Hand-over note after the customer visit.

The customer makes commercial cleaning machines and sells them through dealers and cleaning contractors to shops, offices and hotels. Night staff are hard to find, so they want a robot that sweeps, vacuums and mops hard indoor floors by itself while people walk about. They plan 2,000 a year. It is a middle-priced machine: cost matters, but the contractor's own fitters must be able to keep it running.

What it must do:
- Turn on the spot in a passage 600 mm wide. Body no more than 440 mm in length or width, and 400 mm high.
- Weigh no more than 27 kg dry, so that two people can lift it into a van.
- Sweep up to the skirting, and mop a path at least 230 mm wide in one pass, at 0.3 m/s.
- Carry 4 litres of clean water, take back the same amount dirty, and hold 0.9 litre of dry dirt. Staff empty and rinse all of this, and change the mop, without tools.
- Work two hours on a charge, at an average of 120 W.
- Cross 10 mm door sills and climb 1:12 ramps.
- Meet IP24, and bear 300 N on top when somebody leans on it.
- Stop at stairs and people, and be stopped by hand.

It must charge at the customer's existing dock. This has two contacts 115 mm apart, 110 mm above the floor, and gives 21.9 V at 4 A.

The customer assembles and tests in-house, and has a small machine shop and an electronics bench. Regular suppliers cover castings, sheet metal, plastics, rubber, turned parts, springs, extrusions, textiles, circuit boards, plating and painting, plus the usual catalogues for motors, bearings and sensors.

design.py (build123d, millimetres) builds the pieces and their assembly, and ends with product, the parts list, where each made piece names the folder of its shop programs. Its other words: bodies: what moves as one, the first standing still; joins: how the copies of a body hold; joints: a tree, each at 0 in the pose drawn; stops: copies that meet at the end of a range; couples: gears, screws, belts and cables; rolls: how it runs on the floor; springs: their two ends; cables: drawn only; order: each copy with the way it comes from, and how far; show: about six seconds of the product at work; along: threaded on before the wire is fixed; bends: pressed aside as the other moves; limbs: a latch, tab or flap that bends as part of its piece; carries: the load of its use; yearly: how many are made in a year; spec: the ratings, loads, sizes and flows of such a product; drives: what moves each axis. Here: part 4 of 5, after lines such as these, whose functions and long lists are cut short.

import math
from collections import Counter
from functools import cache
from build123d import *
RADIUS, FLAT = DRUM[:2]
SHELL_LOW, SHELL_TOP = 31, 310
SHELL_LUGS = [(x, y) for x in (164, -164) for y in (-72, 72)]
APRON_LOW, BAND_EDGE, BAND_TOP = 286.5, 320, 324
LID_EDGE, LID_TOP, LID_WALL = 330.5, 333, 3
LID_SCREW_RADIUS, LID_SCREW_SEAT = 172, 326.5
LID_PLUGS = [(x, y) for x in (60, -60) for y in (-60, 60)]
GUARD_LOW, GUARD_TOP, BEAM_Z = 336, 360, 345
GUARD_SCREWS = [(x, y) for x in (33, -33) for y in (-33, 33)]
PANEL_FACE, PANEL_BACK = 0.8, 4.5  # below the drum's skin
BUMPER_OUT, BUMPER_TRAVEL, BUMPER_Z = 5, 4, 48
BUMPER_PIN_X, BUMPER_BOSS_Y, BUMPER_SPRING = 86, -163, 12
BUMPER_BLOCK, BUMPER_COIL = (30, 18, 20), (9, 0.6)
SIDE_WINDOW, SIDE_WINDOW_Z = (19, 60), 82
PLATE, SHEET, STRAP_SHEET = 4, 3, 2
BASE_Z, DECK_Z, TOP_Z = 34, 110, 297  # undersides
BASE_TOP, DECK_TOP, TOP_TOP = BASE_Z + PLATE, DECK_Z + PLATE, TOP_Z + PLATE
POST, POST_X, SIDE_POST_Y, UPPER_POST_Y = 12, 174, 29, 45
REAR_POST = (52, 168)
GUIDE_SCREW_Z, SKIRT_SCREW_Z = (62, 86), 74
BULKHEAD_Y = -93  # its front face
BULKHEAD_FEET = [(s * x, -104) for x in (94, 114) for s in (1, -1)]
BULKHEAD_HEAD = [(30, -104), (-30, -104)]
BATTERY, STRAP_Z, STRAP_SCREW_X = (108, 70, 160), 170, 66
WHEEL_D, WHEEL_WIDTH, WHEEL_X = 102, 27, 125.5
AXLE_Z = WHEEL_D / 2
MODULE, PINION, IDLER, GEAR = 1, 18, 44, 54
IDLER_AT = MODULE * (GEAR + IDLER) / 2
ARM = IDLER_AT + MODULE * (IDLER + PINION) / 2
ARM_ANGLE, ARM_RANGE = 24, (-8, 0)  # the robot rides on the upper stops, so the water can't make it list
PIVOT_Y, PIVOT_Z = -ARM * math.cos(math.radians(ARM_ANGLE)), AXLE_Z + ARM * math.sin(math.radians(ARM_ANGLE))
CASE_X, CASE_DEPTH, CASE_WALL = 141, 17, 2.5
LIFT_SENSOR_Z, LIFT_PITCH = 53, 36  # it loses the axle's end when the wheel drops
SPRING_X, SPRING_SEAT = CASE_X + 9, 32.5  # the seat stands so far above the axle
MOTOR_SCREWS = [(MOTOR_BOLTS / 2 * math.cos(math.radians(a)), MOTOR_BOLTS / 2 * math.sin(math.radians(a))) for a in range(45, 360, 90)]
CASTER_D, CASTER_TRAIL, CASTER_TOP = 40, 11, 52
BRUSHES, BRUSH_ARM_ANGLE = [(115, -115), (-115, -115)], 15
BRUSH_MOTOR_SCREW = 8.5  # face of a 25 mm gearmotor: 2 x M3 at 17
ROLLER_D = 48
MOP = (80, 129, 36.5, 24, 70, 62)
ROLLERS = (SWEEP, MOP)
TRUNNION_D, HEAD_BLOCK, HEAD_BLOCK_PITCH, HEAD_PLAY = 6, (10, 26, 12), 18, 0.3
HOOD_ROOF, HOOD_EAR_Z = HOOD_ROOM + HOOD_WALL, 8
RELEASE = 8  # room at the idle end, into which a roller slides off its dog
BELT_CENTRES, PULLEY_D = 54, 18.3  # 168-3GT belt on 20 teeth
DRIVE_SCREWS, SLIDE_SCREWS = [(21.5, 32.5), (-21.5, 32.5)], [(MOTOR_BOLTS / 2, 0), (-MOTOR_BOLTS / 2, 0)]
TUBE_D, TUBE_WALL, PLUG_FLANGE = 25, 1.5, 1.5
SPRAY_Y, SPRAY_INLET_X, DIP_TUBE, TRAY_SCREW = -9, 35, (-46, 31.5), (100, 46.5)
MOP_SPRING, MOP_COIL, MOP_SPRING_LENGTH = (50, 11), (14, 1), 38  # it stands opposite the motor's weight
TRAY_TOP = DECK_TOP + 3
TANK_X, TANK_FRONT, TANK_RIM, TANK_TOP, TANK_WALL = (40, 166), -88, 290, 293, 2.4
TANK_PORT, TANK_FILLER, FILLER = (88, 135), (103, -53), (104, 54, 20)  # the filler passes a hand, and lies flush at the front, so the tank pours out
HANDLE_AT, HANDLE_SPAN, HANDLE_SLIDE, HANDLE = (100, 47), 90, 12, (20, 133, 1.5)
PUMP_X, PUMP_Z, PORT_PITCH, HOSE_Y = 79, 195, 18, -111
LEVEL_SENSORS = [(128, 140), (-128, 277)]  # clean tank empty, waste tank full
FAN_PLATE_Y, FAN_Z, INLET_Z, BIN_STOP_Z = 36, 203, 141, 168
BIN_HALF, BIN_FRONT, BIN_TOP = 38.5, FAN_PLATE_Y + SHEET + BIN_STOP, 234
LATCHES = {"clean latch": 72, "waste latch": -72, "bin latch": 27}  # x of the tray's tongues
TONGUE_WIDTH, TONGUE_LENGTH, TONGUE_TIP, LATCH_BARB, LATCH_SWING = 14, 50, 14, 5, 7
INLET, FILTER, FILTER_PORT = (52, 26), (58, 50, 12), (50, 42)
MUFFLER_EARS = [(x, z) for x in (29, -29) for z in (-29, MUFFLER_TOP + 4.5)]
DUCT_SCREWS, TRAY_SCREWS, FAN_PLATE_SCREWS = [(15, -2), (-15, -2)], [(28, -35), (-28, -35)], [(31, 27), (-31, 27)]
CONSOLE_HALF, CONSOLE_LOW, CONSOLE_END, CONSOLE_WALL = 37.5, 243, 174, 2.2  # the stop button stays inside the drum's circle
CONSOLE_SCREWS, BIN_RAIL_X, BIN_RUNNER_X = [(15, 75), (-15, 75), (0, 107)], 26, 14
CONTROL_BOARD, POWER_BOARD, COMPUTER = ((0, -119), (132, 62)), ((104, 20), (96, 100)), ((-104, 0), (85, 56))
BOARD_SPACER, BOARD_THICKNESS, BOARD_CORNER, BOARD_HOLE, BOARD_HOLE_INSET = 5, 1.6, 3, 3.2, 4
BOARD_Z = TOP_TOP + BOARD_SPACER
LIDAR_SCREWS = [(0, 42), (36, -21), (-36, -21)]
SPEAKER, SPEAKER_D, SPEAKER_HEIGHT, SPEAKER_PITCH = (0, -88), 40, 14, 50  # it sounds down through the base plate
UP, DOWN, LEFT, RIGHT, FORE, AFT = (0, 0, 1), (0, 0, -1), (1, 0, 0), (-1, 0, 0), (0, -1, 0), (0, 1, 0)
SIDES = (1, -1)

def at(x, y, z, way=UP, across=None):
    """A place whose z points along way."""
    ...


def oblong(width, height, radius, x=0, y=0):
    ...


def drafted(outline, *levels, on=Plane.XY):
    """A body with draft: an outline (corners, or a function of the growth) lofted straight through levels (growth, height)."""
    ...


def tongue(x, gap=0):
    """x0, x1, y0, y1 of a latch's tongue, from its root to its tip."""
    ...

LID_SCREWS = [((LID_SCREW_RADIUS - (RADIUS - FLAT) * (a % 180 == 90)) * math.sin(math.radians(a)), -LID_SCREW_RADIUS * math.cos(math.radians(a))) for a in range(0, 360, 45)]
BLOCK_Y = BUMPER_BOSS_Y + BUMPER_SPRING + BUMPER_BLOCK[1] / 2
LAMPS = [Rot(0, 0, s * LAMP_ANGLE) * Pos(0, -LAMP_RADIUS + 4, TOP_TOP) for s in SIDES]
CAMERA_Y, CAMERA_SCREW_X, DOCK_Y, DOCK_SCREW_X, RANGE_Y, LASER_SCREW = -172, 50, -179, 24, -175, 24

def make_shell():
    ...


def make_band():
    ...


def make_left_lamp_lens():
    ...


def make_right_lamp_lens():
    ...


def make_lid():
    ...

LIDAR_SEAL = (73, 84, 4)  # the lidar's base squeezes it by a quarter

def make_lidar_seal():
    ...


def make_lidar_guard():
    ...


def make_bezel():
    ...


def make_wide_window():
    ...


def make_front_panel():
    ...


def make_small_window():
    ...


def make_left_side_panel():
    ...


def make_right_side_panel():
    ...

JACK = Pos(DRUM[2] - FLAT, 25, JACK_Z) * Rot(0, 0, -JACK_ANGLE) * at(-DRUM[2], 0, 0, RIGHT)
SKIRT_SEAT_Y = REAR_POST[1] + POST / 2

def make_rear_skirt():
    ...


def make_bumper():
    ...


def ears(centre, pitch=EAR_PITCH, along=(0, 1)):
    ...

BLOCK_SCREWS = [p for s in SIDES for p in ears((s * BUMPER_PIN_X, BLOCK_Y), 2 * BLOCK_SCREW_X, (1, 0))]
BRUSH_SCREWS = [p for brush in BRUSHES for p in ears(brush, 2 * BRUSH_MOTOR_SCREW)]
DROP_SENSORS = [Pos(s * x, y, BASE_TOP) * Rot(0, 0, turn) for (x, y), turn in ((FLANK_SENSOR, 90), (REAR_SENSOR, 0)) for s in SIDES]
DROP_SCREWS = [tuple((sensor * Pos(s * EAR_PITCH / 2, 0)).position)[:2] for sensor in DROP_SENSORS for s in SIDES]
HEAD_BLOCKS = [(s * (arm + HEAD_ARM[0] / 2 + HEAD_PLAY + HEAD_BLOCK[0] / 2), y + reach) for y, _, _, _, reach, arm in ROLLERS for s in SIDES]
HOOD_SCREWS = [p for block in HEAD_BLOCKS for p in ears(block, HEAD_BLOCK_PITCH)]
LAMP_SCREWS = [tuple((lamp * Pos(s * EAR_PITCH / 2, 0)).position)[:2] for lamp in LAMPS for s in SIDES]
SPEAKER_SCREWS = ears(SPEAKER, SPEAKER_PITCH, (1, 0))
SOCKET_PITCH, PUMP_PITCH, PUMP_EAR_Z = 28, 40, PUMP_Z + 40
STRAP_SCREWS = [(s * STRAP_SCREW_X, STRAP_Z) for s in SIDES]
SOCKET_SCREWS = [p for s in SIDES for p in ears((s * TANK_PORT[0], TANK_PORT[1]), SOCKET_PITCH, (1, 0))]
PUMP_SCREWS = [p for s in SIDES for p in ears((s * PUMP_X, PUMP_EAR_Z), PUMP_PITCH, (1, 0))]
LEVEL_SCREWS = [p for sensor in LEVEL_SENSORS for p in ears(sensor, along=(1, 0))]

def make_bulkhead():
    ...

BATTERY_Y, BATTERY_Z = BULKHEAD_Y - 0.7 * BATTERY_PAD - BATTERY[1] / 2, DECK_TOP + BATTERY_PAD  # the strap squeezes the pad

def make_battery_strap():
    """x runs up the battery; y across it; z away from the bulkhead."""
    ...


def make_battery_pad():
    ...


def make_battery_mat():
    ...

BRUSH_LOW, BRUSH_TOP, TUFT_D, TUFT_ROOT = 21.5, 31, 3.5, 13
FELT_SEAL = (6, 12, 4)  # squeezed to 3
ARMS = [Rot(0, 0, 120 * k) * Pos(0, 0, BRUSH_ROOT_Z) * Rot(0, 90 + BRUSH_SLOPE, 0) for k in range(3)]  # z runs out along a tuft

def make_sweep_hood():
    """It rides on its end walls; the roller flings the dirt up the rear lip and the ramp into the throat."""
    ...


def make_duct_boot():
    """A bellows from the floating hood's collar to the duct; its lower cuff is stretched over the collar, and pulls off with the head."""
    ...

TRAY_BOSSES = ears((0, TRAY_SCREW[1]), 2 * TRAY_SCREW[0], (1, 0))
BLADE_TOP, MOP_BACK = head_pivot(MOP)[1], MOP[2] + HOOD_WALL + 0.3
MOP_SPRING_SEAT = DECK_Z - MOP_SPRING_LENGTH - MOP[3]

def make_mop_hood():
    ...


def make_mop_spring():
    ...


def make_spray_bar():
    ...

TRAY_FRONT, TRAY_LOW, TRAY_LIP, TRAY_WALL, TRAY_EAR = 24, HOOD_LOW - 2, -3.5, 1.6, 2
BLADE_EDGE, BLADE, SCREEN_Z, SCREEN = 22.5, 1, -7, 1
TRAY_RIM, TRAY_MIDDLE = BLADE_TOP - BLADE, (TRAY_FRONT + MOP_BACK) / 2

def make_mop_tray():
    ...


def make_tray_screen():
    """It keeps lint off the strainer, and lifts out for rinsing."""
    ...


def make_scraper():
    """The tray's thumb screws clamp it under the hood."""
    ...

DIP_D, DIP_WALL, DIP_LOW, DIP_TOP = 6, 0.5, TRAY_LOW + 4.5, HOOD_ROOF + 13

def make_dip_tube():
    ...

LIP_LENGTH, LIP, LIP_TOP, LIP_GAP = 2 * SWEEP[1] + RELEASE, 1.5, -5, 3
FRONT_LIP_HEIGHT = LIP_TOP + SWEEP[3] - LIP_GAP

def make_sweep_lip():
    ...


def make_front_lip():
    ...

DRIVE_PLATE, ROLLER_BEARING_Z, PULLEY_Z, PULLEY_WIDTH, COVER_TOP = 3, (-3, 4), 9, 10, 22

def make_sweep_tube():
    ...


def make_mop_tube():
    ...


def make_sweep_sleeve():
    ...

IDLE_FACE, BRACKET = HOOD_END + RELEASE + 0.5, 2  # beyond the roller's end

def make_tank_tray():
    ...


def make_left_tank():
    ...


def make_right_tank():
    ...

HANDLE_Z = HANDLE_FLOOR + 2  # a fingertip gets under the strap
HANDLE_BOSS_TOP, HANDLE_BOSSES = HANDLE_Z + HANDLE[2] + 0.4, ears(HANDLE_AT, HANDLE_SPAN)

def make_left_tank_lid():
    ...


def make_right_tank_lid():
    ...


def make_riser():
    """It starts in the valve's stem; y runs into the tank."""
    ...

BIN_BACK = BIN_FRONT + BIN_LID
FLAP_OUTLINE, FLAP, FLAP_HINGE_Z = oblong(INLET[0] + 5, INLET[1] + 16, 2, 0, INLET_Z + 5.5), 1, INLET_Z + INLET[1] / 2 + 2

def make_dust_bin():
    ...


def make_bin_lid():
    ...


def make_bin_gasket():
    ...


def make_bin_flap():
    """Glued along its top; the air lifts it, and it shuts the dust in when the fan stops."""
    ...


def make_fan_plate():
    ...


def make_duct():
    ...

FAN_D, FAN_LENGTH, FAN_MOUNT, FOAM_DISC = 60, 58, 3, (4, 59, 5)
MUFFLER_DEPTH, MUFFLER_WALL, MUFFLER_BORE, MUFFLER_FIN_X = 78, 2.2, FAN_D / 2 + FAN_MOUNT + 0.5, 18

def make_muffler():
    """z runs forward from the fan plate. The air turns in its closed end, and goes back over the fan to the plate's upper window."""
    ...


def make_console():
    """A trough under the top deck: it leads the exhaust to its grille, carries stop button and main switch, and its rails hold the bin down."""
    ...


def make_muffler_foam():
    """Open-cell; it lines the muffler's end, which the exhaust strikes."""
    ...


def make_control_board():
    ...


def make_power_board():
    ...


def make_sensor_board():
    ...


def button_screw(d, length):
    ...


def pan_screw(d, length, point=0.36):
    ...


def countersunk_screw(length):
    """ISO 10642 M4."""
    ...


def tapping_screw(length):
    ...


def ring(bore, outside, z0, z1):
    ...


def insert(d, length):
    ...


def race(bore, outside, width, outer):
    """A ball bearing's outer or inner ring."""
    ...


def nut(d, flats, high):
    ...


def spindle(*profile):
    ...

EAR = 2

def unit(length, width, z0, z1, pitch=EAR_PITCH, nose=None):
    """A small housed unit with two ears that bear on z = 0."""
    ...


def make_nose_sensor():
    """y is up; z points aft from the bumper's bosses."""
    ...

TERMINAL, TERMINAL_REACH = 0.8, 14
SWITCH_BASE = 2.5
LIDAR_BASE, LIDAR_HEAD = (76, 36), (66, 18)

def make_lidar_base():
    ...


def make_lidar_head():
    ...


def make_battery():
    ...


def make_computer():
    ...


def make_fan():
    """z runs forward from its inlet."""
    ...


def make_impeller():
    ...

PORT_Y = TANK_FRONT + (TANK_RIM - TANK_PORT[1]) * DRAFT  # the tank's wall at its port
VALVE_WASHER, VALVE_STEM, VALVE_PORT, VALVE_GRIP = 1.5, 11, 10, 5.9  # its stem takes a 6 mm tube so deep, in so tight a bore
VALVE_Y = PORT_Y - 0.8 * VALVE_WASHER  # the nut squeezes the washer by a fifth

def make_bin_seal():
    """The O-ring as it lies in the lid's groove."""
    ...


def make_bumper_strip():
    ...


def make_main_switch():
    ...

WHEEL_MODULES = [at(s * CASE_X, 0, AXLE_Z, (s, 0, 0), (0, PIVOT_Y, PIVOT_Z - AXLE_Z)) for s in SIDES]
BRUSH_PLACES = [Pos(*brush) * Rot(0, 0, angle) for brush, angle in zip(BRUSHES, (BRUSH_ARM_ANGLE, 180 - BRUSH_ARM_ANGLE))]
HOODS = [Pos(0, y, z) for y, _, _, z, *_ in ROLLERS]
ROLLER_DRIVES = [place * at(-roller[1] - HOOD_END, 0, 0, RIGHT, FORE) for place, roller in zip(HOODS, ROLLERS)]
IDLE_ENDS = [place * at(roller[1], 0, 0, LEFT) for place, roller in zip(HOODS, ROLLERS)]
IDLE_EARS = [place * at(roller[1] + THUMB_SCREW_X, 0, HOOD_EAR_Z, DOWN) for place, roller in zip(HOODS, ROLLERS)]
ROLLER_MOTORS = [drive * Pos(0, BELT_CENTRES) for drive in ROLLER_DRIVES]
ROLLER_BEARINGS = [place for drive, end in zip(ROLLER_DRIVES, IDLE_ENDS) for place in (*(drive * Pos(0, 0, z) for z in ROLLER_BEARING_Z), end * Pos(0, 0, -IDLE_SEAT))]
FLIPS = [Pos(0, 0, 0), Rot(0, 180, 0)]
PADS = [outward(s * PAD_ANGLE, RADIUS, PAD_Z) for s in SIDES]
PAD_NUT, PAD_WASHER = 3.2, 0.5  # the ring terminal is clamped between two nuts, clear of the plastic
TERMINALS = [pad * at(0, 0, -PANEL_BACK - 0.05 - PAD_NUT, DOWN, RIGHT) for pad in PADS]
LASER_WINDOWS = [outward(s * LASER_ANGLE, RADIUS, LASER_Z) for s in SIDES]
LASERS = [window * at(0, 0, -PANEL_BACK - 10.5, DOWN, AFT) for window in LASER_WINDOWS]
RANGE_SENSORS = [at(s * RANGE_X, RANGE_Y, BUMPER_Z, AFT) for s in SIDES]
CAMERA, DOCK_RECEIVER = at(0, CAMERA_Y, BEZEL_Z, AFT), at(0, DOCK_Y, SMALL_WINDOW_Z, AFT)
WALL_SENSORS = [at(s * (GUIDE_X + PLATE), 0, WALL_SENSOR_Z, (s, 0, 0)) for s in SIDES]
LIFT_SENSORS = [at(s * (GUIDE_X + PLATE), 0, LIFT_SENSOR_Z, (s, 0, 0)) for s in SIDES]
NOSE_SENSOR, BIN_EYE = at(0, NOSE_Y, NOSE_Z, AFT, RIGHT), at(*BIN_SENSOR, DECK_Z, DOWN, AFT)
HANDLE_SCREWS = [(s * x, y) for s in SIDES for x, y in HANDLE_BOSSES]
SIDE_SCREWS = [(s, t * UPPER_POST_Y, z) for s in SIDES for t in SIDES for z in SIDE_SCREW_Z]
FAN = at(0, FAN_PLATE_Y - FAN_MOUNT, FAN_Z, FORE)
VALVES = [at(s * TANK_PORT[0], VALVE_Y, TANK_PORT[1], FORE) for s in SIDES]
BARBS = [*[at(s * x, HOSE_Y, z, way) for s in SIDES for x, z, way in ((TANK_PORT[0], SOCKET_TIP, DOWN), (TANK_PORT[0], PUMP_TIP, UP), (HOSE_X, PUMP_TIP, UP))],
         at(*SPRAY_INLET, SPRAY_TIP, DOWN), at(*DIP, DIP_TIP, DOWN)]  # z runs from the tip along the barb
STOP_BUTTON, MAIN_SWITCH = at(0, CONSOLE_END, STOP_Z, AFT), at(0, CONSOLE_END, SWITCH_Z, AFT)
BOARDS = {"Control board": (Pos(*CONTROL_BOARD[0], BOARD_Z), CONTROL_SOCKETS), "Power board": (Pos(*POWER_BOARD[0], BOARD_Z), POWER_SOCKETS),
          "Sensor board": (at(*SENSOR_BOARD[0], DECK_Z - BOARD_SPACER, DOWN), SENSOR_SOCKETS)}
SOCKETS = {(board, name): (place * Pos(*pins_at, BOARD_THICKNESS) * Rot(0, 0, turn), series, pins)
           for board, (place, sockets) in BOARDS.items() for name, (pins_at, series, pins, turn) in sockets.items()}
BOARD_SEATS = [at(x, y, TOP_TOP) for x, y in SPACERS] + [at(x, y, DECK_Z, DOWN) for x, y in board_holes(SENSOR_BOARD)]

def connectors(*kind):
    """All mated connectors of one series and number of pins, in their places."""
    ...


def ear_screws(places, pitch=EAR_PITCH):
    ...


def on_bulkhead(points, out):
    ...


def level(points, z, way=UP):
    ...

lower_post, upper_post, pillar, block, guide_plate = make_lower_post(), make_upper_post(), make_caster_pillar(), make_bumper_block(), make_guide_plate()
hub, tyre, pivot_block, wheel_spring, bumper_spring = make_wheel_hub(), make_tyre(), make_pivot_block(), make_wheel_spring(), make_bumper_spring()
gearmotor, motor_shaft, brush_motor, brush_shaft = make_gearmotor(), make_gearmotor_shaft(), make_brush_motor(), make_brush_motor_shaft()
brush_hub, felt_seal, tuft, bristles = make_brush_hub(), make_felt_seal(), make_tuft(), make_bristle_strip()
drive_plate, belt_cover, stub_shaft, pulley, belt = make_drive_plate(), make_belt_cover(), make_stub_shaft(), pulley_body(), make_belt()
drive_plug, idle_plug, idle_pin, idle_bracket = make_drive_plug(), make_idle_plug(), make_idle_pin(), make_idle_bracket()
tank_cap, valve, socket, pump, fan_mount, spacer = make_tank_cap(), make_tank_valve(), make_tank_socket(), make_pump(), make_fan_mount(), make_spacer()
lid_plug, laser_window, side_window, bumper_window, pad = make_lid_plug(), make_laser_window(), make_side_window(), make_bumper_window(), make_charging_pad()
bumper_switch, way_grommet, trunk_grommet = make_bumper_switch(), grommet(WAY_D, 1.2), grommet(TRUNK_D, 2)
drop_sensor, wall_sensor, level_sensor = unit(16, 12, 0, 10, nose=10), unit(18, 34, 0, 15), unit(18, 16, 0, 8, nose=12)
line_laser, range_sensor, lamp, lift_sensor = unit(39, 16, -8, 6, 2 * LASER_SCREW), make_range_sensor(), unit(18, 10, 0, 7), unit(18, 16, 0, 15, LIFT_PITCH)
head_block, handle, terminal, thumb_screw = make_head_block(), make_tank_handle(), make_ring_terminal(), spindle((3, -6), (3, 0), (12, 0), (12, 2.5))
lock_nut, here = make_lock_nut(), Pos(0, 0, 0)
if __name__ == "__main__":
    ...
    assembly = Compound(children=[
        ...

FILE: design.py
        *[p * brush_shaft for p in BRUSH_PLACES],  # Brush motor shaft
        *[p * button_screw(3, 8) for p in level(BRUSH_SCREWS, BASE_Z, DOWN)],  # Brush motor screw
        *[p * felt_seal for p in level(BRUSHES, BASE_Z - FELT_SEAL[2])],  # Felt seal
        *[p * brush_hub for p in BRUSH_PLACES],  # Brush hub
        *[p * arm * tuft for p in BRUSH_PLACES for arm in ARMS],  # Tuft
        *[p * button_screw(3, 8) for p in level(BRUSHES, BRUSH_LOW + 1, DOWN)],  # Brush screw

        HOODS[0] * make_sweep_hood(),  # Sweep hood-1
        HOODS[1] * make_mop_hood(),  # Mop hood-1
        *[p * head_block for p in level(HEAD_BLOCKS, BASE_Z - HEAD_BLOCK[2])],  # Head block
        *[p * button_screw(3, 16) for p in level(HOOD_SCREWS, BASE_Z - HEAD_BLOCK[2], DOWN)],  # Hood screw
        here * make_duct_boot(),  # Duct boot-1
        HOODS[1] * Pos(*MOP_SPRING, MOP_SPRING_SEAT) * make_mop_spring(),  # Mop spring-1
        *[d * drive_plate for d in ROLLER_DRIVES],  # Drive plate
        *[d * belt_cover for d in ROLLER_DRIVES],  # Belt cover
        *[d * Pos(*p, DRIVE_PLATE + 2) * button_screw(3, 12) for d in ROLLER_DRIVES for p in DRIVE_SCREWS],  # Drive screw
        *[d * at(*p, -3, DOWN) * lock_nut for d in ROLLER_DRIVES for p in DRIVE_SCREWS],  # Drive nut
        ROLLER_MOTORS[0] * Rot(0, 0, 45) * gearmotor,  # Sweep motor-1
        ROLLER_MOTORS[0] * motor_shaft,  # Sweep motor shaft-1
        ROLLER_MOTORS[1] * Rot(0, 0, 45) * gearmotor,  # Mop motor-1
        ROLLER_MOTORS[1] * motor_shaft,  # Mop motor shaft-1
        *[m * Pos(*p, DRIVE_PLATE) * button_screw(3, 8) for m in ROLLER_MOTORS for p in SLIDE_SCREWS],  # Roller motor screw
        *[d * Pos(0, y, PULLEY_Z) * pulley for d in ROLLER_DRIVES for y in (0, BELT_CENTRES)],  # Pulley
        *[d * belt for d in ROLLER_DRIVES],  # Belt
        *[d * stub_shaft for d in ROLLER_DRIVES],  # Stub shaft
        *[p * race(10.7, 16, 5, True) for p in ROLLER_BEARINGS],  # Roller bearing outer ring
        *[p * race(8, 10.6, 5, False) for p in ROLLER_BEARINGS],  # Roller bearing inner ring
        *[at(-half, y, z, LEFT) * drive_plug for y, half, _, z, *_ in ROLLERS],  # Drive plug
        *[at(half, y, z, RIGHT) * idle_plug for y, half, _, z, *_ in ROLLERS],  # Idle plug
        *[p * idle_pin for p in IDLE_ENDS],  # Idle pin
        *[at(half, y, z, UP, FORE) * idle_bracket for y, half, _, z, *_ in ROLLERS],  # Idle bracket
        *[p * Pos(0, 0, IDLE_FACE + BRACKET) * button_screw(4, 8) for p in IDLE_ENDS],  # Idle pin screw
        *[p * insert(3, 4) for p in IDLE_EARS],  # Hood insert
        *[p * Pos(0, 0, BRACKET) * thumb_screw for p in IDLE_EARS],  # Thumb screw
        HOODS[0] * at(0, 0, 0, LEFT) * make_sweep_tube(),  # Sweep tube-1
        HOODS[0] * at(0, 0, 0, LEFT) * make_sweep_sleeve(),  # Sweep sleeve-1
        *[HOODS[0] * at(0, 0, 0, LEFT) * Rot(0, 0, 60 + 120 * k) * bristles for k in range(3)],  # Bristle strip
        HOODS[0] * Pos(RELEASE / 2, 0) * make_sweep_lip(),  # Sweep lip-1
        HOODS[0] * at(RELEASE / 2, 0.1 - HOOD_ROOF, LIP_TOP - FRONT_LIP_HEIGHT / 2, FORE) * make_front_lip(),  # Front lip-1
        HOODS[1] * at(0, 0, 0, LEFT) * make_mop_tube(),  # Mop tube-1
        HOODS[1] * at(0, 0, 0, LEFT) * ring(TUBE_D, ROLLER_D, PLUG_FLANGE - MOP[1], MOP[1] - PLUG_FLANGE),  # Mop sleeve-1
        HOODS[1] * Pos(0, SPRAY_Y, HOOD_ROOF) * make_spray_bar(),  # Spray bar-1
        HOODS[1] * make_mop_tray(),  # Mop tray-1
        HOODS[1] * Pos(0, 0, SCREEN_Z) * make_tray_screen(),  # Tray screen-1
        HOODS[1] * Pos(0, 0, TRAY_RIM) * make_scraper(),  # Scraper-1
        *[HOODS[1] * p * insert(3, 4) for p in level(TRAY_BOSSES, BLADE_TOP, DOWN)],  # Mop tray insert
        *[HOODS[1] * p * thumb_screw for p in level(TRAY_BOSSES, TRAY_RIM - TRAY_EAR, DOWN)],  # Mop tray screw
        HOODS[1] * Pos(*DIP_TUBE, DIP_LOW) * make_dip_tube(),  # Dip tube-1
        HOODS[1] * Pos(*DIP_TUBE, DIP_LOW) * ring(5.6, 7, -2, 2),  # Strainer-1

        here * make_tank_tray(),  # Tank tray-1
        here * make_duct(),  # Duct-1
        *[p * button_screw(4, 8) for p in level(TRAY_SCREWS, TRAY_TOP)],  # Tray screw
        *[p * button_screw(4, 10) for p in level(DUCT_SCREWS, TRAY_TOP + 3)],  # Duct screw
        here * make_fan_plate(),  # Fan plate-1
        FAN * Pos(0, 0, -FAN_MOUNT) * make_muffler(),  # Muffler-1
        *[FAN * Pos(*ear, 0) * button_screw(3, 6) for ear in MUFFLER_EARS],  # Muffler screw
        *[FAN * p * fan_mount for p in (Pos(0, 0, -FAN_MOUNT), at(0, 0, FAN_LENGTH + FAN_MOUNT, DOWN))],  # Fan mount
        FAN * Pos(0, 0, MUFFLER_DEPTH - FAN_MOUNT - FOAM_DISC[2]) * make_muffler_foam(),  # Muffler foam-1
        FAN * make_fan(),  # Fan-1
        FAN * make_impeller(),  # Fan impeller-1
        here * make_console(),  # Console-1
        *[p * button_screw(3, 6) for p in level(CONSOLE_SCREWS, TOP_Z - 3, DOWN)],  # Console screw
        BIN_EYE * drop_sensor,  # Bin sensor-1
        *[p * button_screw(3, 5) for p in ear_screws([BIN_EYE])],  # Bin sensor screw
        here * make_dust_bin(),  # Dust bin-1
        here * make_bin_lid(),  # Bin lid-1
        at(0, BIN_FRONT, 0, FORE) * make_bin_gasket(),  # Bin gasket-1
        here * make_bin_seal(),  # Bin seal-1
        here * make_bin_flap(),  # Bin flap-1
        at(0, BIN_BACK + FILTER[2], FAN_Z, FORE) * drafted(oblong(*FILTER[:2], 1), (0.3, 0), (0.3, FILTER[2])),  # Filter-1

        here * make_bulkhead(),  # Bulkhead-1
        *[p * button_screw(4, 8) for p in level(BULKHEAD_FEET, DECK_TOP + SHEET)],  # Bulkhead screw
        *[p * button_screw(3, 8) for p in level(BULKHEAD_HEAD + FAN_PLATE_SCREWS, TOP_TOP)],  # Top deck screw
        at(0, BULKHEAD_Y, BATTERY_Z + BATTERY[2] / 2, FORE) * make_battery_pad(),  # Battery pad-1
        Pos(0, BATTERY_Y, DECK_TOP) * make_battery_mat(),  # Battery mat-1
        Pos(0, BATTERY_Y, BATTERY_Z) * make_battery(),  # Battery-1
        at(0, BULKHEAD_Y, STRAP_Z, FORE, UP) * make_battery_strap(),  # Battery strap-1
        *[p * button_screw(3, 5) for p in on_bulkhead(STRAP_SCREWS, STRAP_SHEET)],  # Strap screw
        *[at(s * PUMP_X, BULKHEAD_Y, PUMP_EAR_Z, FORE) * pump for s in SIDES],  # Pump
        *[at(s * TANK_PORT[0], BULKHEAD_Y, TANK_PORT[1], FORE) * socket for s in SIDES],  # Tank socket
        *[p * level_sensor for p in on_bulkhead(LEVEL_SENSORS, 0)],  # Level sensor
        *[p * button_screw(3, 5) for p in on_bulkhead(PUMP_SCREWS + SOCKET_SCREWS + LEVEL_SCREWS, EAR)],  # Bay screw
        here * make_left_tank(),  # Clean tank-1
        here * make_right_tank(),  # Waste tank-1
        here * make_left_tank_lid(),  # Clean tank lid-1
        here * make_right_tank_lid(),  # Waste tank lid-1
        *[Pos(s * TANK_FILLER[0], TANK_FILLER[1], TANK_TOP) * tank_cap for s in SIDES],  # Tank cap
        *[Pos(s * HANDLE_AT[0], HANDLE_AT[1], HANDLE_Z) * handle for s in SIDES],  # Tank handle
        *[p * ring(3.2, 12, 0, 1) for p in level(HANDLE_SCREWS, HANDLE_BOSS_TOP)],  # Handle washer
        *[p * tapping_screw(9.5) for p in level(HANDLE_SCREWS, HANDLE_BOSS_TOP + 1)],  # Handle screw
        Pos(-TANK_PORT[0], VALVE_Y + VALVE_STEM - VALVE_PORT, TANK_PORT[1]) * make_riser(),  # Riser-1
        *[p * valve for p in VALVES],  # Tank valve
        *[p * ring(12, 18, -VALVE_WASHER, 0) for p in VALVES],  # Valve washer
        *[at(s * TANK_PORT[0], PORT_Y + TANK_WALL + 0.05, TANK_PORT[1], AFT) * nut(12, 18, 6) for s in SIDES],  # Valve nut
        *[p * ring(6, 9.5, 1, 6) for p in BARBS],  # Hose clip

        *[p * spacer for p in BOARD_SEATS],  # Spacer
        *[p * Pos(0, 0, BOARD_SPACER + BOARD_THICKNESS) * button_screw(3, 5) for p in BOARD_SEATS],  # Board screw
        BOARDS["Control board"][0] * make_control_board(),  # Control board-1
        BOARDS["Power board"][0] * make_power_board(),  # Power board-1
        BOARDS["Sensor board"][0] * make_sensor_board(),  # Sensor board-1
        *connectors("PH", 2),  # PH2 connector
        *connectors("PH", 3),  # PH3 connector
        *connectors("PH", 4),  # PH4 connector
        *connectors("PH", 5),  # PH5 connector
        *connectors("PH", 6),  # PH6 connector
        *connectors("XH", 2),  # XH2 connector
        *connectors("XH", 3),  # XH3 connector
        *connectors("XH", 4),  # XH4 connector
        *connectors("XH", 5),  # XH5 connector
        *connectors("XH", 6),  # XH6 connector
        *connectors("XH", 7),  # XH7 connector
        *connectors("XH", 8),  # XH8 connector
        *connectors("VH", 2),  # VH2 connector
        *connectors("VH", 6),  # VH6 connector
        *connectors("XT", 2),  # XT2 connector
        Pos(*COMPUTER[0], BOARD_Z) * make_computer(),  # Computer-1
        Pos(*SPEAKER, BASE_TOP) * unit(SPEAKER_D, SPEAKER_D, 0, SPEAKER_HEIGHT, SPEAKER_PITCH),  # Speaker-1
        *[p * button_screw(3, 5) for p in level(SPEAKER_SCREWS, BASE_TOP + EAR)],  # Speaker screw
        *[p * lamp for p in LAMPS],  # Lamp
        Pos(0, 0, TOP_TOP) * make_lidar_base(),  # Lidar-1
        Pos(0, 0, TOP_TOP + LIDAR_BASE[1]) * make_lidar_head(),  # Lidar head-1
        *[p * button_screw(3, 5) for p in level(LIDAR_SCREWS + LAMP_SCREWS, TOP_TOP + EAR)],  # Top unit screw
        *[p * drop_sensor for p in DROP_SENSORS],  # Drop sensor
        *[p * button_screw(3, 5) for p in level(DROP_SCREWS, BASE_TOP + EAR)],  # Drop sensor screw
        *[p * wall_sensor for p in WALL_SENSORS],  # Wall sensor
        *[p * button_screw(3, 5) for p in ear_screws(WALL_SENSORS)],  # Wall sensor screw
        *[p * lift_sensor for p in LIFT_SENSORS],  # Lift sensor
        *[p * button_screw(3, 5) for p in ear_screws(LIFT_SENSORS, LIFT_PITCH)],  # Lift sensor screw

        here * make_shell(),  # Shell-1
        here * make_front_panel(),  # Front panel-1
        here * make_small_window(),  # Small window-1
        *[p * laser_window for p in LASER_WINDOWS],  # Laser window
        *[p * pad for p in PADS],  # Charging pad
        *[p * Pos(0, 0, -PANEL_FACE - 0.81) * spindle((4, -12), (4, 0)) for p in PADS],  # Pad stud
        *[p * Pos(0, 0, z) * nut(4, 7, PAD_NUT) for z in (-PAD_NUT, TERMINAL + PAD_WASHER) for p in TERMINALS],  # Pad nut
        *[p * terminal for p in TERMINALS],  # Ring terminal
        *[p * ring(4.3, 8, TERMINAL, TERMINAL + PAD_WASHER) for p in TERMINALS],  # Pad washer
        DOCK_RECEIVER * unit(38, 14, -8, 6, 2 * DOCK_SCREW_X),  # Dock receiver-1
        *[p * line_laser for p in LASERS],  # Line laser
        *[p * tapping_screw(9.5) for p in ear_screws([DOCK_RECEIVER], 2 * DOCK_SCREW_X) + ear_screws(LASERS, 2 * LASER_SCREW)],  # Panel sensor screw
        here * make_bezel(),  # Bezel-1
        here * make_wide_window(),  # Wide window-1
        CAMERA * unit(86, 22, -11, 5, 2 * CAMERA_SCREW_X),  # Depth camera-1
        *[p * tapping_screw(9.5) for p in ear_screws([CAMERA], 2 * CAMERA_SCREW_X)],  # Camera screw
        STOP_BUTTON * spindle((15.6, -32), (15.6, -14), (16, -14), (16, 0), (20, 0), (20, 5), (13, 5), (13, 8), (30, 9), (30, 14), (20, 17)),  # Stop button-1
        STOP_BUTTON * at(0, 0, -CONSOLE_WALL - 0.25, DOWN) * nut(16, 19, 3),  # Stop button nut-1
        MAIN_SWITCH * make_main_switch(),  # Main switch-1
        here * make_left_side_panel(),  # Left side panel-1
        here * make_right_side_panel(),  # Right side panel-1
        *[at(s * (FLAT - 2.8), 0, SIDE_WINDOW_Z, (s, 0, 0)) * side_window for s in SIDES],  # Side window
        *[at(s * (POST_X + POST / 2), y, z, (-s, 0, 0)) * insert(4, 5) for s, y, z in SIDE_SCREWS],  # Side insert
        *[at(s * (POST_X - POST / 2), y, z, (-s, 0, 0)) * countersunk_screw(16) for s, y, z in SIDE_SCREWS],  # Side screw
        here * make_rear_skirt(),  # Rear skirt-1
        *[at(s * REAR_POST[0], SKIRT_SEAT_Y + 2.5, SKIRT_SCREW_Z, AFT) * button_screw(4, 12) for s in SIDES],  # Skirt screw
        JACK * (spindle((6.5, -13), (6.5, -8), (8, -8), (8, 0), (10, 0), (10, 2)) - ring(2, 5.6, -7, 2)),  # Charge jack-1

        here * make_bumper(),  # Bumper-1
        Pos(0, -BUMPER_OUT) * make_bumper_strip(),  # Bumper strip-1
        *[Pos(0, 0, BUMPER_Z) * flip * Pos(0, 0, -BUMPER_Z) * bumper_window for flip in FLIPS],  # Bumper window
        *[p * range_sensor for p in RANGE_SENSORS],  # Range sensor
        NOSE_SENSOR * make_nose_sensor(),  # Nose sensor-1
        *[p * tapping_screw(9.5) for p in ear_screws([*RANGE_SENSORS, NOSE_SENSOR])],  # Range sensor screw
        *[at(s * BUMPER_PIN_X, BUMPER_BOSS_Y, BUMPER_Z, AFT) * insert(5, 7) for s in SIDES],  # Bumper insert
        *[at(s * BUMPER_PIN_X, BUMPER_BOSS_Y, BUMPER_Z, AFT) * spindle((5, -9.5), (5, 0), (6, 0), (6, 30), (10, 30), (10, 34.5)) for s in SIDES],  # Bumper pin
        *[at(s * BUMPER_PIN_X, BUMPER_BOSS_Y, BUMPER_Z, AFT) * bumper_spring for s in SIDES],  # Bumper spring
        *[Pos(s * BUMPER_PIN_X, BLOCK_Y, BASE_TOP) * block for s in SIDES],  # Bumper block
        *[p * button_screw(4, 12) for p in level(BLOCK_SCREWS, BASE_Z, DOWN)],  # Block screw
        *[Pos(s * BUMPER_PIN_X, BLOCK_Y, BASE_TOP + BUMPER_BLOCK[2]) * bumper_switch for s in SIDES],  # Bumper switch
        *[p * button_screw(4, 10) for p in level(BLOCK_SCREWS, BASE_TOP + BUMPER_BLOCK[2] + SWITCH_BASE)],  # Switch screw

        here * make_band(),  # Band-1
        here * make_left_lamp_lens(),  # Left lamp lens-1
        here * make_right_lamp_lens(),  # Right lamp lens-1
        *[p * button_screw(4, 16) for p in level(SHELL_LUGS, SHELL_TOP + 3)],  # Shell screw
        *[p * insert(3, 4) for p in level(LID_SCREWS, BAND_TOP)],  # Lid insert
        here * make_lid(),  # Lid-1
        *[p * pan_screw(3, 6) for p in level(LID_SCREWS, LID_SCREW_SEAT)],  # Lid screw
        *[p * lid_plug for p in level(LID_PLUGS, LID_TOP)],  # Lid plug
        Pos(0, 0, GUARD_LOW - LID_WALL - LIDAR_SEAL[2]) * make_lidar_seal(),  # Lidar seal-1
        here * make_lidar_guard(),  # Lidar guard-1
        *[p * tapping_screw(13) for p in level(GUARD_SCREWS, GUARD_LOW - LID_WALL, DOWN)],  # Guard screw
    ])


# ---------------------------------------------------------------- the product

def n(name, *numbers):
    """Names of copies: n("Pin", 1, 2) or n("Pin", *range(1, 5))."""
    return [f"{name}-{k}" for k in numbers or (1,)]


def every(name, count):
    return n(name, *range(1, count + 1))


def share(name, each, k):
    """The k-th set of so many copies."""
    return n(name, *range((k - 1) * each + 1, k * each + 1))


def put(copies, way, travel, **more):
    return {"put": [copies] if isinstance(copies, str) else copies, "from": list(way), "travel": travel, **more}


def group(name, first, *steps):
    return {"group": name, "steps": [{"put": [first] if isinstance(first, str) else first}, *steps]}


def thread(d, start, end, male=False, pitch=None):
    return {"male": male, "d": d, "pitch": pitch or {3: 0.5, 4: 0.7, 5: 0.8, 8: 1.25}[d], "from": list(start), "to": list(end)}


WHITE, DARK, BLACK, SMOKED, FRAME = "#f0eff3 plastic", "#34343a plastic", "#1c1c1f plastic", "#050507 plastic", "black paint"
MADE = {
    "Shell": ("PC-ABS", WHITE), "Front panel": ("PC-ABS", WHITE), "Left side panel": ("PC-ABS", WHITE), "Right side panel": ("PC-ABS", WHITE), "Rear skirt": ("PC-ABS", WHITE),
    "Band": ("PC-ABS", DARK), "Lid": ("PC-ABS", DARK), "Lidar guard": ("PC", DARK), "Lid plug": ("TPE", DARK), "Lidar seal": ("foam", "dark grey foam"), "Bumper": ("ABS", DARK),
    "Left lamp lens": ("PC", "#ffffff plastic"), "Right lamp lens": ("PC", "#ffffff plastic"), "Bezel": ("PC", "#0a84f0 plastic"),
    "Wide window": ("PC", SMOKED), "Small window": ("PC", SMOKED), "Laser window": ("PC", SMOKED), "Bumper window": ("PC", SMOKED), "Side window": ("PC", "#2c2c32 plastic"),
    "Charging pad": ("stainless steel 304", "stainless steel"), "Bumper block": ("acetal (POM)", BLACK), "Bumper spring": ("spring steel", "zinc steel"),
    "Base plate": ("mild steel S235", FRAME), "Main deck": ("mild steel S235", FRAME), "Top deck": ("mild steel S235", FRAME), "Guide plate": ("mild steel S235", "zinc steel"),
    "Bulkhead": ("steel DC01", "zinc steel"), "Fan plate": ("steel DC01", "zinc steel"), "Battery strap": ("steel DC01", "zinc steel"), "Battery pad": ("foam", "dark grey foam"),
    "Battery mat": ("rubber NBR", "black rubber"),
    "Lower post": ("mild steel S235", "zinc steel"), "Upper post": ("mild steel S235", "zinc steel"), "Caster pillar": ("free-cutting steel 11SMnPb30", "zinc steel"),
    "Left gearcase": ("PA6-GF30", BLACK), "Right gearcase": ("PA6-GF30", BLACK), "Gearcase cover": ("PA6-GF30", BLACK), "Pivot block": ("acetal (POM)", "white plastic"),
    "Pinion": ("sintered steel", "steel"), "Wheel gear": ("sintered steel", "steel"), "Idler": ("sintered steel", "steel"), "Axle": ("stainless steel 303", "stainless steel"),
    "Wheel hub": ("PA6-GF30", DARK), "Tyre": ("rubber NR", "black rubber"), "Wheel spring": ("spring steel", "zinc steel"),
    "Brush hub": ("PA6", DARK), "Felt seal": ("felt", "dark grey felt"),
    "Sweep hood": ("PA6", BLACK), "Mop hood": ("ABS", BLACK), "Drive plate": ("PBT-GF30", BLACK), "Belt cover": ("ABS", BLACK), "Stub shaft": ("stainless steel 303", "stainless steel"),
    "Drive plug": ("PA6-GF30", DARK), "Idle plug": ("PBT-GF30", DARK), "Idle pin": ("stainless steel 303", "stainless steel"), "Idle bracket": ("stainless steel 304", "stainless steel"),

    "Sweep tube": ("aluminium 6063-T6", "aluminium"), "Mop tube": ("aluminium 6063-T6", "aluminium"), "Sweep sleeve": ("rubber NR", "#b03020 rubber"), "Sweep lip": ("rubber NBR", "black rubber"),
    "Spray bar": ("ABS", BLACK), "Mop tray": ("ABS", BLACK), "Scraper": ("stainless steel 304", "stainless steel"), "Dip tube": ("stainless steel 304", "stainless steel"),
    "Tank tray": ("ABS", "grey plastic"), "Duct": ("ABS", "grey plastic"), "Muffler": ("PP", BLACK), "Fan mount": ("rubber EPDM", "black rubber"), "Muffler foam": ("foam", "dark grey foam"),
    "Dust bin": ("ABS", DARK), "Bin lid": ("ABS", DARK), "Bin gasket": ("foam", "dark grey foam"), "Bin flap": ("rubber NBR", "black rubber"),
    "Clean tank": ("PP", WHITE), "Waste tank": ("PP", WHITE), "Clean tank lid": ("PP", WHITE), "Waste tank lid": ("PP", WHITE), "Tank cap": ("silicone", "#0a84f0 rubber"),
    "Control board": ("FR4", "green"), "Power board": ("FR4", "green"), "Sensor board": ("FR4", "green"),
    "Caster plunger": ("hardened shaft steel", "steel"), "Caster spring": ("spring steel", "zinc steel"), "Mop spring": ("stainless steel 304", "stainless steel"),
    "Head block": ("acetal (POM)", BLACK), "Duct boot": ("rubber EPDM", "black rubber"), "Front lip": ("rubber NBR", "black rubber"), "Tray screen": ("stainless steel 304", "stainless steel"),
    "Tank handle": ("PP", "grey plastic"), "Riser": ("stainless steel 304", "stainless steel"), "Console": ("PC-ABS", WHITE),
}
STANDARD = {  # machine screws are bought with a locking patch
    "ISO7380 M5x12": ["Base screw", "Deck screw", "Upper post screw"], "ISO7380 M5x10": ["Hub screw", "Keeper screw"], "ISO7380 M5x6": ["Spring pilot screw"],
    "ISO7380 M4x16": ["Guide screw", "Shell screw"], "ISO10642 M4x16": ["Side screw"], "ISO7380 M4x12": ["Skirt screw", "Block screw"], "ISO7380 M4x10": ["Pivot screw", "Duct screw", "Switch screw"],
    "ISO7380 M4x20": ["Bushing screw"], "ISO7380 M3x16": ["Hood screw"], "ISO7380 M4x8": ["Idle pin screw", "Tray screw", "Bulkhead screw"],
    "ISO7380 M3x12": ["Drive screw"], "ISO7380 M3x8": ["Wheel motor screw", "Brush motor screw", "Brush screw", "Roller motor screw", "Top deck screw"], "ISO7380 M3x6": ["Muffler screw", "Console screw"],
    "ISO7380 M3x5": ["Strap screw", "Bin sensor screw", "Bay screw", "Board screw", "Top unit screw", "Drop sensor screw", "Wall sensor screw", "Lift sensor screw", "Speaker screw"], "ISO7045 M3x6": ["Lid screw"],
    "TAPPING 2.9x13": ["Gearcase screw", "Guard screw"], "TAPPING 2.9x9.5": ["Panel sensor screw", "Camera screw", "Range sensor screw", "Handle screw"],
    "ISO10511 M3": ["Drive nut"], "ISO4032 M4": ["Pad nut"], "ISO4035 M12x1": ["Valve nut"], "ISO2338 6x16": ["Idler pin"],
    "INSERT M3x4": ["Lid insert", "Mop tray insert", "Hood insert"], "INSERT M4x5": ["Side insert"], "INSERT M4x6": ["Pivot insert"], "INSERT M5x7": ["Bumper insert"],
    "BEARING 6900": ["Wheel bearing outer ring", "Wheel bearing inner ring"],
    "SWITCH rocker": ["Main switch"], "JACK 5.5x2.1": ["Charge jack"],
}


def bought(name, finish, material, grams, *threads):
    return {"bought": name, "finish": finish, "material": material, "grams": grams, **({"threads": list(threads)} if threads else {})}


def gearmotor_pieces(piece, rating):
    name = f"PG36 planetary gear motor {rating}"
    return {piece: bought(name, "zinc steel", "steel", 420, *[thread(3, (x, y, 0), (x, y, -6.5)) for x, y in MOTOR_SCREWS]), f"{piece} shaft": bought(name, "steel", "steel", 10)}


BRUSH_MOTOR, CASTER_UNIT = "25 mm gear motor 18 V 4 W, 45:1, 150 rpm, sintered bush, 6 mm D shaft tapped M3", "twin-wheel swivel caster 40 mm, M8 stem, 30 kg"
COUPLING = "valved push-in water coupling, 6 bore, M12x1 bulkhead plug"
SEALED_688 = "stainless ball bearing 688-2RS, 8 x 16 x 5, with two lip seals"
CONNECTOR_NAMES = {"PH": "JST PH", "XH": "JST XH", "VH": "side-entry JST VH", "XT": "side-entry XT60"}
LIDAR_UNIT, FAN_UNIT = "360 degree lidar 5 V 2 W with motor and encoder", "brushless suction motor with fan, 19 V 70 W, 4 kPa, with driver"
BOUGHT = {
    **gearmotor_pieces("Wheel motor", "18 V 20 W, 19:1, 170 rpm, with Hall encoder"),
    **gearmotor_pieces("Sweep motor", "18 V 25 W, 5.2:1, 1000 rpm"), **gearmotor_pieces("Mop motor", "18 V 25 W, 19:1, 300 rpm"),
    "Brush motor": bought(BRUSH_MOTOR, "zinc steel", "steel", 90, *[thread(3, (x, y, 0), (x, y, 5.5)) for x, y in ears((0, 0), 2 * BRUSH_MOTOR_SCREW)]),
    "Brush motor shaft": bought(BRUSH_MOTOR, "steel", "steel", 6, thread(3, (0, 0, BRUSH_LOW + 3), (0, 0, BRUSH_LOW + 11))),
    "Caster stem": bought(CASTER_UNIT, "zinc steel", "steel", 28, thread(8, (0, 0, CASTER_TOP), (0, 0, CASTER_TOP + 12), True)),
    "Caster fork": bought(CASTER_UNIT, DARK, "steel", 70), "Caster wheels": bought(CASTER_UNIT, "#2a2a2e plastic", "PA6 with polyurethane treads", 34),
    "Tuft": bought("nylon bristle tuft 3.5 x 68", "#3a3a40 plastic", "PA6", 0.6), "Bristle strip": bought("nylon strip brush 9 x 140", BLACK, "PA6", 5),
    "Mop sleeve": bought("microfibre roller sleeve, 25 bore x 255, 13 pile", "#50545c felt", "felt", 70),  # drawn all round as the floor presses it, 1.5 in
    "Pulley": bought("timing pulley 3GT, 20 teeth, 8 mm D bore", "aluminium", "aluminium", 7), "Belt": bought("timing belt 168-3GT-6", "black rubber", "rubber", 3),
    "Roller bearing outer ring": bought(SEALED_688, "stainless steel", "stainless steel", 2.6), "Roller bearing inner ring": bought(SEALED_688, "stainless steel", "stainless steel", 1.4),
    **dict.fromkeys(("Hub washer", "Keeper washer"), bought("ISO 7093 washer 5.3 x 15", "zinc steel", "steel", 1.4)),
    "Seat washer": bought("mudguard washer 8.4 x 30 x 1.5", "zinc steel", "steel", 7.7), "Handle washer": bought("mudguard washer 3.2 x 12 x 1", "stainless steel", "stainless steel", 0.8),
    "Caster bushing": bought("LMK12UU flanged linear ball bushing, sealed", "steel", "steel", 76), "Bushing spacer": bought("spacer sleeve 4.3 x 8 x 14", "zinc steel", "steel", 3.9),
    "Ring terminal": bought("crimp ring terminal M4, tinned copper", "tin", "copper", 0.8),
    "Pad washer": bought("DIN 137 spring washer M4", "stainless steel", "stainless steel", 0.15),  # drawn pressed flat
    **{f"{series}{pins} connector": bought(f"{CONNECTOR_NAMES[series]} socket with its keyed plug, {pins}-way", "yellow plastic" if series == "XT" else "white plastic", "PA6",
                                           pins * {"PH": 0.15, "XH": 0.25, "VH": 0.9, "XT": 4}[series]) for _, series, pins in SOCKETS.values()},
    **dict.fromkeys(("Thumb screw", "Mop tray screw"), bought("DIN 653 knurled thumb screw M3x6", "stainless steel", "stainless steel", 2.5, thread(3, (0, 0, 0), (0, 0, -6), True))),
    "Bumper pin": bought("ISO 7379 shoulder screw 6 x 30, M5", "stainless steel", "stainless steel", 11, thread(5, (0, 0, 0), (0, 0, -9.5), True)),
    "Pad stud": bought("stainless weld stud M4x12", "stainless steel", "stainless steel", 1.2, thread(4, (0, 0, 0), (0, 0, -12), True)),
    "Spacer": bought("hexagon spacer M3 x 5, male and female", "brass", "brass", 1, thread(3, (0, 0, 0), (0, 0, -4), True), thread(3, (0, 0, BOARD_SPACER), (0, 0, 1))),
    "Trunk grommet": bought("open grommet for a 44 hole in 4 mm", "black rubber", "rubber", 5), "Small grommet": bought("open grommet for a 24 hole in 4 mm", "black rubber", "rubber", 2),
    "Hose grommet": bought("open grommet for a 16 hole in 4 mm", "black rubber", "rubber", 1),
    "Strainer": bought("silicone push-on strainer for 6 mm tube", "grey rubber", "silicone", 0.1), "Filter": bought("washable pleated filter 58 x 50 x 12", "white felt", "felt", 12),
    "Fan": bought(FAN_UNIT, "grey plastic", "PA6-GF30", 260), "Fan impeller": bought(FAN_UNIT, "aluminium", "aluminium", 30),
    "Pump": bought("self-priming diaphragm water pump 18 V 4 W, 1 L/min, with sprung valves against siphoning", "grey plastic", "PP", 110),
    "Tank socket": bought(COUPLING, "white plastic", "acetal", 12), "Tank valve": bought(COUPLING, "white plastic", "acetal", 4, thread(12, (0, 0, 0), (0, 0, -VALVE_STEM), True, 1)),
    "Valve washer": bought("EPDM sealing washer 12 x 18 x 1.5", "black rubber", "rubber EPDM", 0.3),
    "Bin seal": bought("silicone O-ring 110 x 2", "grey rubber", "silicone", 1.3),
    "Hose clip": bought("stainless spring hose clip for 8 mm hose", "stainless steel", "stainless steel", 0.8),
    "Battery": bought("LiFePO4 battery 19.2 V 15 Ah with protection board and thermistor", "#1f4f9a plastic", "ABS", 3000),
    "Computer": bought("single-board computer 5 V 8 W with heat sink, Wi-Fi, 4G and inertial unit", "#1f6b3a plastic", "FR4", 120),
    "Speaker": bought("boxed speaker 4 ohm 3 W, IP65", BLACK, "ABS", 30), "Lamp": bought("LED module 5 V 0.5 W", "white plastic", "PC", 4),
    "Lidar": bought(LIDAR_UNIT, BLACK, "ABS", 140), "Lidar head": bought(LIDAR_UNIT, "#221a66 plastic", "PC", 50),
    "Depth camera": bought("depth camera 5 V 2 W, USB", BLACK, "aluminium", 60), "Dock receiver": bought("infrared dock receiver 5 V", BLACK, "ABS", 8),
    "Line laser": bought("line laser range sensor 5 V", BLACK, "ABS", 14), "Range sensor": bought("sealed ultrasonic range sensor 5 V, serial", BLACK, "ABS", 7),
    "Nose sensor": bought("side-mounting infrared drop sensor 5 V", BLACK, "ABS", 4), "Lift sensor": bought("inductive proximity switch 5 V, 8 mm range", BLACK, "ABS", 8),
    "Wall sensor": bought("infrared wall sensor 5 V", BLACK, "ABS", 10), "Drop sensor": bought("infrared drop sensor 5 V", BLACK, "ABS", 4),
    "Level sensor": bought("capacitive level and presence sensor 5 V", BLACK, "ABS", 5), "Bin sensor": bought("infrared presence sensor 5 V", BLACK, "ABS", 4),
    "Bumper switch": bought("slotted light switch 5 V", BLACK, "PC", 3),
    "Bumper strip": bought("D-section bumper profile 13 x 7, 450 long, with end caps", "#202024 rubber", "rubber EPDM", 30),
    "Stop button": bought("emergency stop button 16 mm, latching, normally closed, 3 A", "red plastic", "PA6", 22, thread(16, (0, 0, 0), (0, 0, -14), True, 1)),
    "Stop button nut": bought("panel nut M16x1", "zinc steel", "steel", 3, thread(16, (0, 0, 0), (0, 0, 3), False, 1)),
}
PIECES = {
    **{name: {"folder": name.lower().replace(" ", "_"), "material": material, "finish": finish} for name, (material, finish) in MADE.items()},
    **{name: {"bought": size} for size, names in STANDARD.items() for name in names}, **BOUGHT,
}
PIECES["Lid screw"]["finish"] = "blackened steel"
PIECES["Tank handle"]["flexible"] = True
for stainless in ("Valve nut", "Handle screw"):
    PIECES[stainless].update(material="stainless steel", finish="stainless steel")

bodies, joints, joins, stops, couples, springs, drives = {"frame": ["Base plate-1"]}, [], [], [], [], [], []
modules, wheels_on = [], []
limbs = [{"name": name, "of": "Tank tray-1", "box": [[x0 - 0.5, root, DECK_TOP - 1], [x1 + 0.5, tip + 0.5, TRAY_TOP + LATCH_BARB + 1]],
          "at": [x, root, DECK_TOP + 1.5], "axis": list(RIGHT), "range": [0, LATCH_SWING]} for name, x in LATCHES.items() for x0, x1, root, tip in [tongue(x)]]
limbs.append({"name": "bin flap", "of": "Bin flap-1", "box": [[-INLET[0], BIN_FRONT, INLET_Z - INLET[1]], [INLET[0], BIN_FRONT + 10, FLAP_HINGE_Z]],
              "at": [0, BIN_BACK + FLAP, FLAP_HINGE_Z], "axis": list(LEFT), "range": [0, 60]})


def joint(name, kind, on, copies, place, axis, **more):
    bodies[name] = copies
    joints.append({"name": name, "type": kind, "on": on, "moves": name, "at": list(place), "axis": list(axis), **more})


def join(kind, *pairs):
    joins.extend([a, b, kind] for a, b in pairs)


def bearing(kind, k):
    return [f"{kind} bearing outer ring-{k}", f"{kind} bearing inner ring-{k}"]


WHEEL_RPM = 56  # 0.3 m/s
WHEEL_SLIDE = 22  # inboard, off its axle
for k, (s, side) in enumerate(zip(SIDES, ("left", "right")), 1):
    case, module, out, inward = f"{side.title()} gearcase-1", WHEEL_MODULES[k - 1], (s, 0, 0), (-s, 0, 0)
    near, far = bearing("Wheel", 2 * k - 1), bearing("Wheel", 2 * k)
    joint(f"{side} arm", "hinge", "frame", [case, f"Gearcase cover-{k}", f"Wheel motor-{k}", f"Idler pin-{k}", near[0], far[0], *share("Gearcase screw", 3, k), *share("Wheel motor screw", 4, k)],
          (s * CASE_X, PIVOT_Y, PIVOT_Z), LEFT, range=list(ARM_RANGE))
    joint(f"{side} wheel", "hinge", f"{side} arm", [f"{name}-{k}" for name in ("Axle", "Wheel gear", "Wheel hub", "Tyre", "Hub washer", "Hub screw")] + [near[1], far[1]], module.position, LEFT)
    joint(f"{side} idler", "hinge", f"{side} arm", [f"Idler-{k}"], (module * Pos(IDLER_AT, 0)).position, LEFT)
    joint(f"{side} pinion", "hinge", f"{side} arm", [f"Pinion-{k}", f"Wheel motor shaft-{k}"], (module * Pos(ARM, 0)).position, LEFT)
    couples += [{"follows": f"{side} idler", "drive": f"{side} wheel", "ratio": -GEAR / IDLER, "between": [f"Idler-{k}", f"Wheel gear-{k}"]},
                {"follows": f"{side} pinion", "drive": f"{side} idler", "ratio": -IDLER / PINION, "between": [f"Pinion-{k}", f"Idler-{k}"]}]
    stops += [{"joint": f"{side} arm", "at": end, "between": [f"Gearcase cover-{k}", f"Guide plate-{k}"]} for end in ARM_RANGE]
    springs.append({"copy": f"Wheel spring-{k}", "from": ["frame", [s * SPRING_X, 0, DECK_Z]], "to": [f"{side} arm", [s * SPRING_X, 0, AXLE_Z + SPRING_SEAT]]})
    drives.append({"joint": f"{side} wheel", "by": [f"Wheel motor-{k}", f"Wheel motor shaft-{k}"], "rated": 1.9, "peak": 4.5, "speed": 6 * WHEEL_RPM})
    join("press", (near[0], case), (far[0], f"Gearcase cover-{k}"), (near[1], f"Axle-{k}"), (far[1], f"Axle-{k}"), (f"Idler pin-{k}", case), (f"Wheel gear-{k}", f"Axle-{k}"),
         (f"Idler pin-{k}", f"Gearcase cover-{k}"), *[(copy, f"Pivot block-{k}") for copy in share("Pivot insert", 2, k)])
    join("glue", (f"Pinion-{k}", f"Wheel motor shaft-{k}"))  # retaining compound; the flat carries the torque
    join("overmould", (f"Tyre-{k}", f"Wheel hub-{k}"))
    modules += [
        group(f"{side} axle", f"Axle-{k}", put(f"Wheel gear-{k}", out, 20), put(far, out, 10)),
        group(f"{side} wheel", f"Wheel hub-{k}", {"put": [f"Tyre-{k}"], "in_place": "poured"}),  # pressed and cured on the hub
        group(f"{side} pivot", f"Pivot block-{k}", put(share("Pivot insert", 2, k), UP, 10)),
        group(f"{side} drive", case, put([f"Wheel motor-{k}", f"Wheel motor shaft-{k}"], inward, 40), put(share("Wheel motor screw", 4, k), out, 25), put(f"Pinion-{k}", out, 20),
              put(near, out, 25), put(f"Idler pin-{k}", out, 20), put(f"@{side} axle", out, 45), put(f"Idler-{k}", out, 20), put(f"Gearcase cover-{k}", out, 15),
              put(share("Gearcase screw", 3, k), out, 18), put(f"@{side} pivot", inward, 90), put(f"Wheel spring-{k}", UP, 12)),
    ]
    wheels_on += [{"put": [f"@{side} wheel"], "path": [[-s * WHEEL_SLIDE, 0, 0], [0, 0, -WHEEL_D]]}, put(f"Hub washer-{k}", inward, 12), put(f"Hub screw-{k}", inward, 18)]

    joint(f"{side} brush", "hinge", "frame", [f"Brush motor shaft-{k}", f"Brush hub-{k}", f"Brush screw-{k}", *share("Tuft", 3, k)], (*BRUSHES[k - 1], BRUSH_TOP), UP)
    drives.append({"joint": f"{side} brush", "by": [f"Brush motor-{k}", f"Brush motor shaft-{k}"], "rated": 0.15, "peak": 0.5, "speed": 900})
    join("glue", *[(copy, f"Brush hub-{k}") for copy in share("Tuft", 3, k)])
    modules.append(group(f"{side} brush", f"Brush hub-{k}", *[put(copy, Plane(BRUSH_PLACES[k - 1] * arm).z_dir, 18) for copy, arm in zip(share("Tuft", 3, k), ARMS)]))

    tank, riser = (("Clean tank", []), ("Waste tank", ["Riser-1"]))[k - 1]
    joint(tank.lower(), "slide", "frame", [f"{tank}-1", f"{tank} lid-1", f"Tank cap-{k}", f"Tank valve-{k}", f"Valve washer-{k}", f"Valve nut-{k}", *riser,
                                           f"Tank handle-{k}", *share("Handle washer", 2, k), *share("Handle screw", 2, k)], (s * TANK_PORT[0], 0, TRAY_TOP), AFT,
          range=[0, 310], comes_out=True, holds_by=[f"{tank}-1", "Tank tray-1"], after={tank.lower().replace("tank", "latch"): LATCH_SWING})
    stops.append({"joint": tank.lower(), "at": 0, "between": [f"Tank valve-{k}", f"Tank socket-{k}"]})
    join("weld", (f"{tank} lid-1", f"{tank}-1"))  # hot plate
    join("press", (f"Tank cap-{k}", f"{tank} lid-1"), *[(copy, f"Tank valve-{k}") for copy in riser])
    modules.append(group(tank.lower(), f"{tank}-1", put(f"Valve washer-{k}", FORE, 5), put(f"Tank valve-{k}", FORE, 15), put(f"Valve nut-{k}", AFT, 12), *[put(copy, AFT, 14) for copy in riser],
                         put(f"{tank} lid-1", UP, 20), put(f"Tank handle-{k}", UP, 10), put(share("Handle washer", 2, k), UP, 10), put(share("Handle screw", 2, k), UP, 15), put(f"Tank cap-{k}", UP, 18)))

    panel = f"{side.title()} side panel-1"
    join("glue", (f"Side window-{k}", panel), (f"{side.title()} lamp lens-1", "Band-1"), (f"Laser window-{k}", "Front panel-1"), (f"Bumper window-{k}", "Bumper-1"))
    join("press", *[(copy, panel) for copy in share("Side insert", 4, k)], (f"Bumper insert-{k}", "Bumper-1"))
    join("weld", (f"Pad stud-{k}", f"Charging pad-{k}"))
    springs.append({"copy": f"Bumper spring-{k}", "from": ["frame", [s * BUMPER_PIN_X, BUMPER_BOSS_Y + BUMPER_SPRING, BUMPER_Z]], "to": ["bumper", [s * BUMPER_PIN_X, BUMPER_BOSS_Y, BUMPER_Z]]})
    modules += [group(f"{side} side", panel, put(f"Side window-{k}", inward, 25), put(share("Side insert", 4, k), inward, 20), put(share("Upper post", 2, k), inward, 25), put(share("Side screw", 4, k), inward, 22)),
                group(f"{side} pad", f"Charging pad-{k}", put(f"Pad stud-{k}", -Plane(PADS[k - 1]).z_dir, 5))]
